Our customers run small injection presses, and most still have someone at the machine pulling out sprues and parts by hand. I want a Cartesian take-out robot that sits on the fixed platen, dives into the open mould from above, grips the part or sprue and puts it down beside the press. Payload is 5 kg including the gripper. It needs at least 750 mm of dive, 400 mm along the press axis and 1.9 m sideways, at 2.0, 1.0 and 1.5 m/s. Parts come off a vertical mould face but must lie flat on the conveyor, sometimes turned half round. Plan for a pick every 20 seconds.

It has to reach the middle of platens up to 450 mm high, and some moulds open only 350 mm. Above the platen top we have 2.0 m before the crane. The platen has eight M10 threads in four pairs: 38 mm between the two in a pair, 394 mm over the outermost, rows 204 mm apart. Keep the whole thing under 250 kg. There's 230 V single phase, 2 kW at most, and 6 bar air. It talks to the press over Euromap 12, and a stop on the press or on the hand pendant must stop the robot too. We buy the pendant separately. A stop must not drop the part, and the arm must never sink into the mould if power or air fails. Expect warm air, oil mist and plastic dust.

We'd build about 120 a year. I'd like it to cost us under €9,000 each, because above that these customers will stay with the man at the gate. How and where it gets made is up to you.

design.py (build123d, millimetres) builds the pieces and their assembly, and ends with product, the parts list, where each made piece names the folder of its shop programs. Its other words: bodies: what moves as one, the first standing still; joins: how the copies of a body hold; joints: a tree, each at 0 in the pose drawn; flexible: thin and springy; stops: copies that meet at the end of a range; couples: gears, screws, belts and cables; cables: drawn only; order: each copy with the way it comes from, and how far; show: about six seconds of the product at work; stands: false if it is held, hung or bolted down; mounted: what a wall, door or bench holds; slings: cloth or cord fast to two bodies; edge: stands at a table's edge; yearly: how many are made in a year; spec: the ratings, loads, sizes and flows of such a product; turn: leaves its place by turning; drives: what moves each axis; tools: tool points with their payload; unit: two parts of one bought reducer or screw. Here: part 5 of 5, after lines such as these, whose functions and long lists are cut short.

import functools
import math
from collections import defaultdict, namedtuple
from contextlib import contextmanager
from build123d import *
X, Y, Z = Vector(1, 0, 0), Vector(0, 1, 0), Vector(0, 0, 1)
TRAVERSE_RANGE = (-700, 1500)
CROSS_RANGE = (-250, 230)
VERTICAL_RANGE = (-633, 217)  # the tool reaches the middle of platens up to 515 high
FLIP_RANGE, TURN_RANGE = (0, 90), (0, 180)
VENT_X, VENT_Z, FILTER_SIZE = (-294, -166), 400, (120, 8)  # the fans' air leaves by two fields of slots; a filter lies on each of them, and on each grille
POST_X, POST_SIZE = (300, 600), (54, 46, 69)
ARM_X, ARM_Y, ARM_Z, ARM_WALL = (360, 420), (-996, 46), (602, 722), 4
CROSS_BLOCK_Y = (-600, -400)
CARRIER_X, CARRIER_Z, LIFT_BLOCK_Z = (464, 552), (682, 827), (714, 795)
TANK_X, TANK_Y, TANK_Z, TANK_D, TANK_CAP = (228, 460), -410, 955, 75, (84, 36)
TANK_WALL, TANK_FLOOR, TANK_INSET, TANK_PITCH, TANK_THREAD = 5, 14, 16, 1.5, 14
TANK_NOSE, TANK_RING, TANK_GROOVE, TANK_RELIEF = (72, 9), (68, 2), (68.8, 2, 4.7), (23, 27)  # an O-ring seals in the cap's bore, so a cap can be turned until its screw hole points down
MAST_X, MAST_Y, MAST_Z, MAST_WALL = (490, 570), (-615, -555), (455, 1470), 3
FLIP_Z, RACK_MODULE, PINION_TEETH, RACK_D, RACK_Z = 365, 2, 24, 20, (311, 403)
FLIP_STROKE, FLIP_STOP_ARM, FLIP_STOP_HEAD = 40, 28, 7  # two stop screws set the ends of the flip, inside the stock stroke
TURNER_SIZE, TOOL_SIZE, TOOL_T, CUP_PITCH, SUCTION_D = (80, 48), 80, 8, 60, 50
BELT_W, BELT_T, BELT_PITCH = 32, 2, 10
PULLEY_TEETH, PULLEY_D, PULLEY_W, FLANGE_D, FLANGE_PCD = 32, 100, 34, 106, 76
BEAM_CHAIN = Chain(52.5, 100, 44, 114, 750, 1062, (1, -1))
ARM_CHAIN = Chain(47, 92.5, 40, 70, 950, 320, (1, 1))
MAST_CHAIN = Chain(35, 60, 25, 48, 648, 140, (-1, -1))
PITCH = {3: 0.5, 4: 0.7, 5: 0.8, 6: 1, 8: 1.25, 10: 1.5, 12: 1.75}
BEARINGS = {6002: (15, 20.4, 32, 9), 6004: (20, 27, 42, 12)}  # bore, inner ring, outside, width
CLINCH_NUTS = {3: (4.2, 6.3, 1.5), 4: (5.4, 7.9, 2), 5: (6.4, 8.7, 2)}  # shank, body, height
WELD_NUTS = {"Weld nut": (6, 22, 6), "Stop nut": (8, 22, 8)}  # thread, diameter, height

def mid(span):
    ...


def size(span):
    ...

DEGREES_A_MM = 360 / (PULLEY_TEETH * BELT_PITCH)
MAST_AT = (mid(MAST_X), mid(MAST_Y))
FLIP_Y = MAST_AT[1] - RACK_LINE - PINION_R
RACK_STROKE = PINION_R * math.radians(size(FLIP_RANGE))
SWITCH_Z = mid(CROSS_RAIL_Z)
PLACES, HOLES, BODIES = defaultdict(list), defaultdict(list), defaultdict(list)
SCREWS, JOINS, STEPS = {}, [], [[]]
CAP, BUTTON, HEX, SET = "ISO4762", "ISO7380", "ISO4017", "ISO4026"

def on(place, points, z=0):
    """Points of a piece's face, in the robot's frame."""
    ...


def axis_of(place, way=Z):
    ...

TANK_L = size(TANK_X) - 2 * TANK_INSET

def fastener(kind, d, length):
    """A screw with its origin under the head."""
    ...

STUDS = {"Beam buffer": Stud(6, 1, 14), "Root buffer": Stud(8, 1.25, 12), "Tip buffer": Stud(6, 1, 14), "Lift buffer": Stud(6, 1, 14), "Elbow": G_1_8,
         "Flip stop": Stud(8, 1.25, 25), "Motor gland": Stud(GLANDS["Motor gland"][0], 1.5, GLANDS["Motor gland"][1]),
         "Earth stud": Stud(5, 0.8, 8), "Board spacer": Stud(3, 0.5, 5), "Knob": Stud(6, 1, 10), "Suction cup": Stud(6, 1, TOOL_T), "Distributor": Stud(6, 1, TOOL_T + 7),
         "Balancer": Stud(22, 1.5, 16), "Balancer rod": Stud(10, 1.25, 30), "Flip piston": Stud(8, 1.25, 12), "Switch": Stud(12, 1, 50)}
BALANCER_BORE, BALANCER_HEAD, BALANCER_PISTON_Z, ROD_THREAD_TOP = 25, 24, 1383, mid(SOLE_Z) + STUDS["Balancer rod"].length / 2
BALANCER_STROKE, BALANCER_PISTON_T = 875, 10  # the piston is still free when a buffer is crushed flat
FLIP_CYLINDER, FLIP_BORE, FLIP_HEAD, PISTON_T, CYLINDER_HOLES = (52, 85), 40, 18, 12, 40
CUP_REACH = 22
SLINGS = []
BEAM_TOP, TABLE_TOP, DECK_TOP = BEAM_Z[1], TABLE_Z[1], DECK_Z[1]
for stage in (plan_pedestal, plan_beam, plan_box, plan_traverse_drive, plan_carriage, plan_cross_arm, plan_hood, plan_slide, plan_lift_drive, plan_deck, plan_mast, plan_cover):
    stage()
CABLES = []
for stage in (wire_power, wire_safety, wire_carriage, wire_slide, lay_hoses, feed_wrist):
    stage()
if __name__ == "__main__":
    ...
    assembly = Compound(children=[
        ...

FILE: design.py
        *[at * piece for piece in [fastener(BUTTON, 3, 6)] for at in PLACES["Button screw M3x6"]],  # Button screw M3x6
        *[at * piece for piece in [fastener(BUTTON, 4, 8)] for at in PLACES["Button screw M4x8"]],  # Button screw M4x8
        *[at * piece for piece in [fastener(BUTTON, 4, 16)] for at in PLACES["Button screw M4x16"]],  # Button screw M4x16
        *[at * piece for piece in [fastener(BUTTON, 4, 20)] for at in PLACES["Button screw M4x20"]],  # Button screw M4x20
        *[at * piece for piece in [fastener(BUTTON, 5, 8)] for at in PLACES["Button screw M5x8"]],  # Button screw M5x8
        *[at * piece for piece in [fastener(BUTTON, 5, 10)] for at in PLACES["Button screw M5x10"]],  # Button screw M5x10
        *[at * piece for piece in [fastener(BUTTON, 6, 12)] for at in PLACES["Button screw M6x12"]],  # Button screw M6x12
        *[at * piece for piece in [fastener(BUTTON, 6, 16)] for at in PLACES["Button screw M6x16"]],  # Button screw M6x16
    ])

BLUE, YELLOW, ZINC, ALU, STEEL = "#1478b4 paint", "#f0b810 paint", "zinc steel", "aluminium", "steel"
GREY, BLACK, SHELL = "#9a9ea2 paint", "black plastic", "#ecb410 plastic"
S235, DC01, C45, FREE, AL = "mild steel S235", "steel DC01", "steel C45", "free-cutting steel 11SMnPb30", "aluminium 6061-T6"
MADE = {
    ("structural steel S355", BLUE): ("Beam", "Beam end"),  # both from one tube, S355J2H to EN 10219
    (S235, BLUE): ("Foot", "Column half", "Capital", "Beam cap", "Beam pad", "Short pad", "Nut bar", "Drive pad", "Cross arm", "Cross pad", "Arm cap", "Arm seat", "Axle plate", "Eye boss"),
    (S235, YELLOW): ("Mast", "Mast pad", "Sole"),
    (S235, ZINC): ("Cam", "Short cam", "Belt keeper"),
    (S235, "blackened steel"): ("Belt bar",),
    (DC01, BLUE): ("Beam tray", "Arm tray"),
    (DC01, YELLOW): ("Box", "Box back", "Lid", "End guard", "Drive guard"),
    (DC01, ZINC): ("Gland plate", "Valve frame", "Pulley flange", "Grille", "Hood bracket", "Belt shim"),
    (C45, STEEL): ("Drive shaft", "Pinion", "Rack", "Flip axle"),
    ("alloy steel 42CrMo4", STEEL): ("Traverse shaft",),  # bar as sold, quenched and tempered to about 30 HRC
    (FREE, "blackened steel"): ("Fork axle", "Arm axle", "Idler stud", "Inner spacer", "Outer spacer", "Pinion spacer", "Hub spacer", "Shaft sleeve"),
    (AL, BLUE): ("Post", "Drive plate", "Bearing plate"),
    (AL, YELLOW): ("Arm stop",),
    (AL, "#62666b paint"): ("Gear housing", "Head", "Belt anchor", "Slide plate", "Carrier"),
    (AL, ALU): ("Fork", "Stop block", "Drive pulley", "Return pulley", "Idler", "Bearing cup", "Bearing tube", "Encoder bell", "Hanger", "Belt clamp", "Cross clamp", "Table", "Chain block",
                "Root striker", "Tip striker", "Clamp arm", "Cylinder bracket", "Gear plate", "Deck", "Saddle", "Chain post", "Tank tube", "Tank cap",
                "Wrist body", "Flip cheek", "Flip web", "Tool plate"),
    ("aluminium 5052-H32", ALU): ("Rating plate",),
    ("ABS", SHELL): ("Hood", "Cover"),
    ("FR4", "green plastic"): ("Controller board", "Junction board"),
}

GUIDE = "ball rail guide size {}, rail {} long with its blocks"
GEAR = "worm gearbox size 40, {}:1, hollow shaft 18, for motor {} B14"
MOTOR = "induction motor {} B14, 4 poles, 230 V {} W, with thermostat and {} Nm spring brake"
TRAVERSE_MOTOR, CROSS_MOTOR, LIFT_MOTOR = MOTOR.format(71, 550, 5), MOTOR.format(63, 250, 3), MOTOR.format(71, 550, 8)
ENCODER = "incremental encoder 1024 pulses, 24 V, hollow shaft 8 with set screw and spring tether"
CHAIN = "closed cable chain {0.w} x {0.h}, radius {0.radius}, with strain relief combs in its end brackets"
BELT = "toothed belt 32 T10 with steel cords, {}"  # tightened to 650 N a run on the traverse, 440 N on the cross axis and 400 N on the vertical
BALANCER = f"round air cylinder, bore {BALANCER_BORE}, stroke {BALANCER_STROKE}, its rear port vented"
CYLINDER = f"compact air cylinder, bore {FLIP_BORE}, stroke {FLIP_STROKE}, with self-adjusting air cushions (5 mm, 1.7 J) at both ends and two reed switches"
TURNER = "rotary air cylinder with table, 180 degrees, 4.6 Nm, with two 1.2 J shock absorbers, two reed switches and a vacuum passage"
REGULATOR = "relieving precision pressure regulator, 500 l/min each way, with gauge in its knob, 10 bar"
BOUGHT = {  # what it is, finish, material, grams
    "Beam rail": (GUIDE.format(20, 2820), STEEL, "steel", 6200), "Beam block": (GUIDE.format(20, 2820), STEEL, "steel", 300),
    "Cross rail": (GUIDE.format(15, 830), STEEL, "steel", 1040), "Cross block": (GUIDE.format(15, 830), STEEL, "steel", 180),
    "Mast rail": (GUIDE.format(15, 1010), STEEL, "steel", 1260), "Mast block": (GUIDE.format(15, 1010), STEEL, "steel", 180),
    "Gear case 71": (GEAR.format(5, 71), GREY, "aluminium", 1400), "Worm 71": (GEAR.format(5, 71), STEEL, "steel", 250), "Worm wheel 71": (GEAR.format(5, 71), "bronze", "bronze", 750),
    "Gear case 63": (GEAR.format(7.5, 63), GREY, "aluminium", 1350), "Worm 63": (GEAR.format(7.5, 63), STEEL, "steel", 250), "Worm wheel 63": (GEAR.format(7.5, 63), "bronze", "bronze", 750),
    "Traverse stator": (TRAVERSE_MOTOR, GREY, "aluminium", 5300), "Traverse rotor": (TRAVERSE_MOTOR, STEEL, "steel", 1900),
    "Traverse cowl": (TRAVERSE_MOTOR, "#1c4fa0 paint", "steel", 400), "Traverse brake": (TRAVERSE_MOTOR, STEEL, "steel", 1100),
    "Cross stator": (CROSS_MOTOR, GREY, "aluminium", 3400), "Cross rotor": (CROSS_MOTOR, STEEL, "steel", 1100),
    "Cross cowl": (CROSS_MOTOR, "#1c4fa0 paint", "steel", 250), "Cross brake": (CROSS_MOTOR, STEEL, "steel", 800),
    "Lift stator": (LIFT_MOTOR, GREY, "aluminium", 5300), "Lift rotor": (LIFT_MOTOR, STEEL, "steel", 1900), "Lift cowl": (LIFT_MOTOR, "#b4b6b6 paint", "steel", 400), "Brake": (LIFT_MOTOR, STEEL, "steel", 1800),
    "Encoder": (ENCODER, "#3c8cc8 plastic", "aluminium", 130), "Encoder hub": (ENCODER, STEEL, "steel", 30), "Encoder tether": (ENCODER, STEEL, "spring steel", 4),
    "Key": ("parallel key DIN 6885 A 6x6x28", STEEL, "steel", 8),
    "Traverse belt": (BELT.format("6.05 m"), "#d8ceb0 plastic", "TPU", 950), "Cross belt": (BELT.format("2.04 m"), "#303234 plastic", "TPU", 300),
    "Lift belt": (BELT.format("1.56 m"), "#55585c plastic", "TPU", 170), "Lift bight": (BELT.format("1.56 m"), "#55585c plastic", "TPU", 50),
    "Beam chain": (CHAIN.format(BEAM_CHAIN), "#2a2c30 plastic", "PA6", 2900), "Beam chain pivots": (CHAIN.format(BEAM_CHAIN), SHELL, "PA6", 200),
    "Arm chain": (CHAIN.format(ARM_CHAIN), "#2a2c30 plastic", "PA6", 1500), "Arm chain pivots": (CHAIN.format(ARM_CHAIN), SHELL, "PA6", 150),
    "Mast chain": (CHAIN.format(MAST_CHAIN), "#3a3c40 plastic", "PA6", 520),
    "Beam buffer": ("rubber buffer 25 x 25 with M6 stud", "black rubber", "rubber", 25), "Root buffer": ("polyurethane buffer 30 x 25 with M8 stud", "#d2692d rubber", "rubber", 35),
    "Tip buffer": ("rubber buffer 20 x 18 with M6 stud", "black rubber", "rubber", 12), "Lift buffer": ("rubber buffer 20 x 10 with M6 stud", "black rubber", "rubber", 9),
    "Switch": ("inductive switch M12x1, 24 V PNP, 4 mm", "nickel", "brass", 30),
    "Balancer": (BALANCER, "#8c9094 paint", "stainless steel", 1150), "Balancer rod": (BALANCER, "chrome", "steel", 630),
    "Flip cylinder": (CYLINDER, ALU, "aluminium", 400), "Flip piston": (CYLINDER, "chrome", "steel", 120),
    "Turner": (TURNER, ALU, "aluminium", 750), "Turner flange": (TURNER, STEEL, "steel", 180),
    "Flip stop": ("stop screw M8 x 25 with polyurethane pad", "blackened steel", "steel", 14),
    "Suction cup": (f"flat suction cup {SUCTION_D} with M6 stud and side port", "black rubber", "rubber NBR", 20),
    "Regulator": (REGULATOR, BLACK, "aluminium", 520), "Gauge": (REGULATOR, "#c8ccd4 plastic", "PC", 10),
    "Air filter": ("air filter and regulator G1/4 with gauge, lockable shut-off and exhaust valve, and bracket", GREY, "aluminium", 450),
    "Valve island": ("valve island 24 V 1 W, two 5/3 valves with closed centre and exhaust throttles, a normally open and a normally closed 3/2 valve, and a pressure switch", GREY, "aluminium", 520),
    "Ejector": ("venturi vacuum ejector with throttle, and a non-return blow-off port", BLACK, "aluminium", 150),
    "Knob": ("knurled knob 28 with M6 stud", BLACK, "PA6", 18), "Vacuum switch": ("vacuum switch 24 V", GREY, "PA6", 45),
    "Elbow": ("long push-in elbow G1/8 for 8 mm tube", "nickel", "brass", 25), "Motor gland": ("cable gland M20 x 1.5, for cables of 7 to 13", "grey plastic", "PA6", 14),
    "Mains filter": ("mains filter 230 V 16 A", "zinc steel", "steel", 600), "Contactor": ("contactor, 3 poles 25 A, coil 24 V 3 W", "grey plastic", "PA6", 380),
    "Inverter": ("vector inverter 230 V 0.75 kW with brake chopper, brake relay and quick-stop input", "dark grey plastic", "PC", 1100), "Brake resistor": ("brake resistor 100 ohm 200 W with thermal switch", ALU, "aluminium", 350),
    "Power supply": ("power supply 230 V to 24 V 5 A", ALU, "aluminium", 620), "Safety relay": ("two-channel safety relay 24 V 3 W, with two prompt contacts and two delayed by 0.5 s", "yellow plastic", "PA6", 320),
    "Terminal block": ("terminal block with 16 A fuse and earth terminals", "grey plastic", "PA6", 300),
    "Distributor": ("four-way push-in distributor with sealed M6 stud", "nickel", "brass", 15),
    "Fan": ("fan 120 x 38, 24 V 4 W, with plug", BLACK, "PBT", 290),
    "Box filter": ("filter frame {0} x {0} x {1}, with a mat for oil mist that snaps out at the front".format(*FILTER_SIZE), "dark grey plastic", "PA6", 60),
    "Mains inlet": ("mains inlet, 2 poles and earth, 230 V 16 A", GREY, "aluminium", 110), "Press socket": ("Euromap 12 socket, 32 poles", GREY, "aluminium", 330),
    "Pendant socket": ("pendant socket, 16 poles, with stop circuit", GREY, "aluminium", 60), "Connector": ("socket for accessories, 24 V, in its housing", GREY, "aluminium", 280),
    "Spring pin": ("slotted spring pin ISO 8752 5x24", "blackened steel", "spring steel", 2), "Earth stud": ("earth stud M5 with ring lug, toothed lock washer and nut", "brass", "brass", 6),
    "Grommet": ("rubber grommet 25 x 19", "black rubber", "rubber", 4),
    "Board spacer": ("hexagon spacer M3 x 8, male and female", "brass", "brass", 2),
    "Weld nut": ("round weld nut M6, 22 x 6, unplated", BLUE, S235, 16), "Stop nut": ("round weld nut M8, 22 x 8, unplated", BLUE, S235, 21),
    "Washer": ("thick washer DIN 7349 6.4", ZINC, "steel", 5), "Small washer": ("large washer ISO 7093 4.3", ZINC, "steel", 1), "End washer": ("large washer ISO 7094 6.6", ZINC, "steel", 5),
    "Shim": ("shim ring DIN 988 15 x 21 x 1", STEEL, "steel", 1),
}
STANDARD = {"Clip": "DIN6799 12", "Gland": "GLAND M16", "Gland nut": "ISO4035 M16x1.5", "Switch nut": "ISO4035 M12x1", "Rod nut": "ISO4035 M10x1.25", "Lock nut": "ISO7040 M6", "Dowel": "ISO2338 8x20",
            "Motor gland nut": "ISO4035 M20x1.5", "Flip stop nut": "ISO4035 M8", "Tank ring": "ORING {}x{}".format(*TANK_RING),
            **{f"Clinch nut M{d}": f"CLINCH M{d}" for d in CLINCH_NUTS},
            **{f"{ring} ring {number}": f"BEARING {number}" for ring in ("Inner", "Outer") for number in BEARINGS},
            **{name: "{} M{}x{}".format(*sizes) for name, sizes in SCREWS.items()}}
FLEXIBLE = [copy.rsplit("-", 1)[0] for copy, *_ in SLINGS] + ["Encoder tether"]


def threads(name):
    thread = lambda male, d, pitch, start, end: {"male": male, "d": d, "pitch": pitch, "from": list(start), "to": [round(v, 3) for v in end]}
    found = [thread(False, h.d, h.pitch, h.at, Vector(h.at) + Vector(h.way) * h.depth) for h in HOLES[name] if h.kind == "tap" and (name in BOUGHT or h.pitch != PITCH.get(h.d))]
    if name in STUDS:
        found.append(thread(True, *STUDS[name][:2], (0, 0, 0), (0, 0, -STUDS[name].length)))
    if name in WELD_NUTS:
        d, _, height = WELD_NUTS[name]
        found.append(thread(False, d, PITCH[d], (0, 0, 0), (0, 0, height)))
    if name == "Tank tube":
        found += [thread(True, TANK_D, TANK_PITCH, (0, 0, z), (0, 0, z + way * TANK_THREAD)) for z, way in ((TANK_NOSE[1], 1), (TANK_L - TANK_NOSE[1], -1))]
    if name == "Tank cap":
        found.append(thread(False, TANK_D, TANK_PITCH, (0, 0, TANK_CAP[1]), (0, 0, TANK_RELIEF[1])))
    return {"threads": found} if found else {}


def joint(name, kind, on_body, moves, at, axis, travel=None):
    return {"name": name, "type": kind, "on": on_body, "moves": moves, "at": [round(v, 3) for v in at], "axis": list(axis), **({"range": list(travel)} if travel else {})}


def wheel_joint(body, on_body, piece, copy):
    at = PLACES[piece][copy - 1]
    return joint(body, "hinge", on_body, body, at.position, [round(v) for v in axis_of(at)])


def pull(watts, ratio, efficiency):
    """What a motor gives at the belt at 1400 rpm, in newtons."""
    return round(watts / (1400 * math.pi / 30) * ratio * efficiency / (PULLEY_TEETH * BELT_PITCH / 2000 / math.pi))


product = {
    "name": "Cartesian take-out robot (sprue picker) for injection moulding machines",
    "yearly": 120,
    "pieces": {
        **{name: {"folder": name.lower().replace(" ", "_"), "material": material, "finish": finish, **threads(name)} for (material, finish), names in MADE.items() for name in names},
        **{name: {"bought": what, "finish": finish, "material": material, "grams": grams, **threads(name), **({"flexible": True} if name in FLEXIBLE else {})}
           for name, (what, finish, material, grams) in BOUGHT.items()},
        **{name: {"bought": what} for name, what in STANDARD.items()},
    },
    "bodies": {**BODIES, "frame": []},
    "joins": JOINS,  # MIG welds. Screws on the moving links and on the drives go in with medium threadlocker; rack and pinion are greased.
    "joints": [  # the three slides' ranges are from buffer to buffer; the controller stops 10 short of each
        joint("traverse", "slide", "frame", "carriage", (mid(POST_X), 0, BEAM_TOP), X, TRAVERSE_RANGE),
        joint("cross", "slide", "carriage", "slide", (ARM_X[1], mid(CROSS_BLOCK_Y), SWITCH_Z), Y, CROSS_RANGE),
        joint("vertical", "slide", "slide", "mast", (MAST_AT[0], MAST_Y[0], mid(LIFT_BLOCK_Z)), Z, VERTICAL_RANGE),
        joint("flip", "hinge", "mast", "wrist", (MAST_AT[0], FLIP_Y, FLIP_Z), X, FLIP_RANGE),
        joint("turn", "hinge", "wrist", "tool", PLACES["Tool plate"][0].position, -Y, TURN_RANGE),
        joint("rack", "slide", "mast", "rack", (*MAST_AT, FLIP_Z), Z, (0, RACK_STROKE)),
        wheel_joint("traverse pulley", "frame", "Drive pulley", 1), wheel_joint("traverse return", "frame", "Return pulley", 1), wheel_joint("traverse rotor", "frame", "Traverse rotor", 1),
        wheel_joint("cross pulley", "carriage", "Drive pulley", 2), wheel_joint("cross return", "carriage", "Return pulley", 2), wheel_joint("cross rotor", "carriage", "Cross rotor", 1),
        wheel_joint("lift pulley", "slide", "Drive pulley", 3), wheel_joint("upper idler", "slide", "Idler", 1), wheel_joint("lower idler", "slide", "Idler", 2), wheel_joint("lift rotor", "slide", "Lift rotor", 1),
    ],
    "stops": [{"joint": name, "at": at, "between": pair} for name, travel, pairs in (
        ("traverse", TRAVERSE_RANGE, (["Belt clamp-1", "Beam buffer-1"], ["Belt clamp-2", "Beam buffer-2"])),
        ("cross", CROSS_RANGE, (["Tip striker-1", "Tip buffer-1"], ["Root striker-1", "Root buffer-1"])),
        ("vertical", VERTICAL_RANGE, (["Head-1", "Lift buffer-2"], ["Sole-1", "Lift buffer-1"])),
        ("flip", FLIP_RANGE, (["Flip web-1", "Flip stop-1"], ["Flip web-1", "Flip stop-2"]))) for at, pair in zip(travel, pairs)],
    "couples": [
        {"follows": "traverse pulley", "drive": "traverse", "ratio": DEGREES_A_MM, "between": ["Drive pulley-1", "Belt clamp-1"], "belt": "Traverse belt-1"},
        {"follows": "traverse return", "drive": "traverse pulley", "between": ["Return pulley-1", "Drive pulley-1"], "belt": "Traverse belt-1"},
        {"follows": "traverse rotor", "drive": "traverse pulley", "ratio": 5, "between": ["Worm 71-1", "Worm wheel 71-1"], "unit": True},
        {"follows": "cross pulley", "drive": "cross", "ratio": -DEGREES_A_MM, "between": ["Drive pulley-2", "Cross clamp-2"], "belt": "Cross belt-1"},
        {"follows": "cross return", "drive": "cross pulley", "between": ["Return pulley-2", "Drive pulley-2"], "belt": "Cross belt-1"},
        {"follows": "cross rotor", "drive": "cross pulley", "ratio": 7.5, "between": ["Worm 63-1", "Worm wheel 63-1"], "unit": True},
        {"follows": "upper idler", "drive": "vertical", "between": ["Idler-1", "Lift belt-1"], "friction": True},
        {"follows": "lower idler", "drive": "vertical", "between": ["Idler-2", "Lift belt-1"], "friction": True},
        {"follows": "lift pulley", "drive": "upper idler", "between": ["Drive pulley-3", "Idler-1"], "belt": "Lift bight-1", "crossed": True},
        {"follows": "lift rotor", "drive": "lift pulley", "ratio": 5, "between": ["Worm 71-2", "Worm wheel 71-2"], "unit": True},
        {"follows": "rack", "drive": "flip", "ratio": RACK_STROKE / size(FLIP_RANGE), "between": ["Rack-1", "Pinion-1"]},
    ],
    "slings": SLINGS,
    "drives": [  # 50 Hz gives 1.5 m/s on the vertical axis; above it the field weakens, and at 2 m/s three quarters of the force are left
        {"joint": "traverse", "by": ["Traverse stator-1", "Traverse rotor-1"], "rated": pull(550, 5, 0.88), "peak": 2 * pull(550, 5, 0.88), "speed": 1500, "brake": True},
        {"joint": "cross", "by": ["Cross stator-1", "Cross rotor-1"], "rated": pull(250, 7.5, 0.87), "peak": 2 * pull(250, 7.5, 0.87), "speed": 1000, "brake": True},
        {"joint": "vertical", "by": ["Lift stator-1", "Lift rotor-1"], "rated": pull(550, 5, 0.88), "peak": 2 * pull(550, 5, 0.88), "speed": 2000, "brake": True},
        {"joint": "flip", "by": ["Flip cylinder-1", "Flip piston-1"], "rated": 14, "peak": 15, "speed": 180},
        {"joint": "turn", "by": ["Turner-1", "Turner flange-1"], "rated": 4.6, "peak": 5, "speed": 260},
    ],
    "tools": [{"on": "Tool plate-1", "at": [round(v, 3) for v in on(PLACES["Tool plate"][0], [(0, 0)], TOOL_T + CUP_REACH)[0]], "payload_kg": 5}],

    # 230 V, 16 A from the mains inlet: fused terminals, filter, then the contactor to the three inverters (3 A each, 6 A peak) and their brake relays, and the power supply.
    # 325 V DC link, shared by the inverters, with the brake resistor on the third. The resistor's thermal switch lies in the contactor's coil circuit.
    # 24 V, 5 A from the power supply: safety relay, contactor's coil, fans, controller, and from its 1.1 A fuse, through a signal cable each, the three junction boards.
    # 24 V, 0.17 A from the safety relay's prompt contact, through the controller's 0.5 A fuse: the four coils of the wrist's valves.
    # Each motor with its brake: one screened cable 4 x 1.5 + 2 x 0.75, unbroken from its inverter, through M20 glands. Box, lid and table have earth leads.
    # Traverse: inverter 1; its encoder goes straight to the controller. Cross: inverter 2, through the beam chain. Lift: inverter 3, through both chains.
    # The carriage's board: four traverse switches, the cross motor's encoder and thermostat, and 24 V for the accessory socket.
    # The slide's board: four cross and four lift switches, the lift encoder, and the valves for vacuum and blow-off, which stay live in a stop; the part is held with or without current.
    # The wrist's board: flip 0 and 90, turn 0 and 180, the vacuum and the pressure switch, each on its own input, and the four coils of the flip and turn valves.
    # Stop: the pendant's button breaks both channels of the safety relay, and the press's stop circuit. The press's stop (Euromap 12, pins 1 and 9) and guard (3 and 11) lie in the channels' common feed.
    #   At once the inverters ramp down (0.17 m from full traverse speed) and the wrist's valves lose their 24 V and shut. After 0.5 s the contactor drops, and all three brakes close.
    #   When the mains fails the brakes close at once: 490 N stop the traverse in 0.23 m, and 440 N the cross slide in 0.06 m.
    # Euromap 12: in come mould open and closed, ejector back and forward; out go robot mode, enable close, enable ejector forward and back, and mould area free.
    #   The last is a relay that the switches feed past the processor: only with the arm up, or the carriage in its far zone, beside the press.
    # Air, 5.5 bar from the filter and its shut-off valve: the valve island, then wrist and ejector; and by the regulator (4 bar) the tank and the balancer, which lifts 165 N.
    #   The normally open 3/2 valve feeds the ejector's nozzle, so the cups keep sucking without current, and the controller switches it on to let go.
    #   The normally closed one blows the part off through the vacuum line; the port's non-return keeps its exhaust from leaking the vacuum.
    #   The regulator vents what a down stroke displaces, so pressure and lift stay as set. Without air the motor and its brake carry the mast alone.
    "cables": CABLES,
    "order": STEPS[0],
    "show": [
        {"move": {"vertical": -320}, "seconds": 0.7}, {"move": {"cross": -200}, "seconds": 0.5}, {"move": {"cross": -60}, "seconds": 0.5},
        {"move": {"vertical": 120}, "seconds": 0.6}, {"move": {"traverse": 1350, "cross": -160, "flip": 90}, "seconds": 1.4},
        {"move": {"vertical": -300, "turn": 180}, "seconds": 0.8}, {"move": {"vertical": 120}, "seconds": 0.6},
        {"move": {"traverse": 0, "cross": 0, "flip": 0, "turn": 0}, "seconds": 1.4}, {"move": {"vertical": 0}, "seconds": 0.3},
    ],
    "mounted": ["Foot-1"], "stands": False, "edge": [0, -1, 130],
    "spec": {"grams": 210000, "volts": 230, "watts": 2000, "loads": [{"in": "Tank tube-1", "bar": 6}]},
}
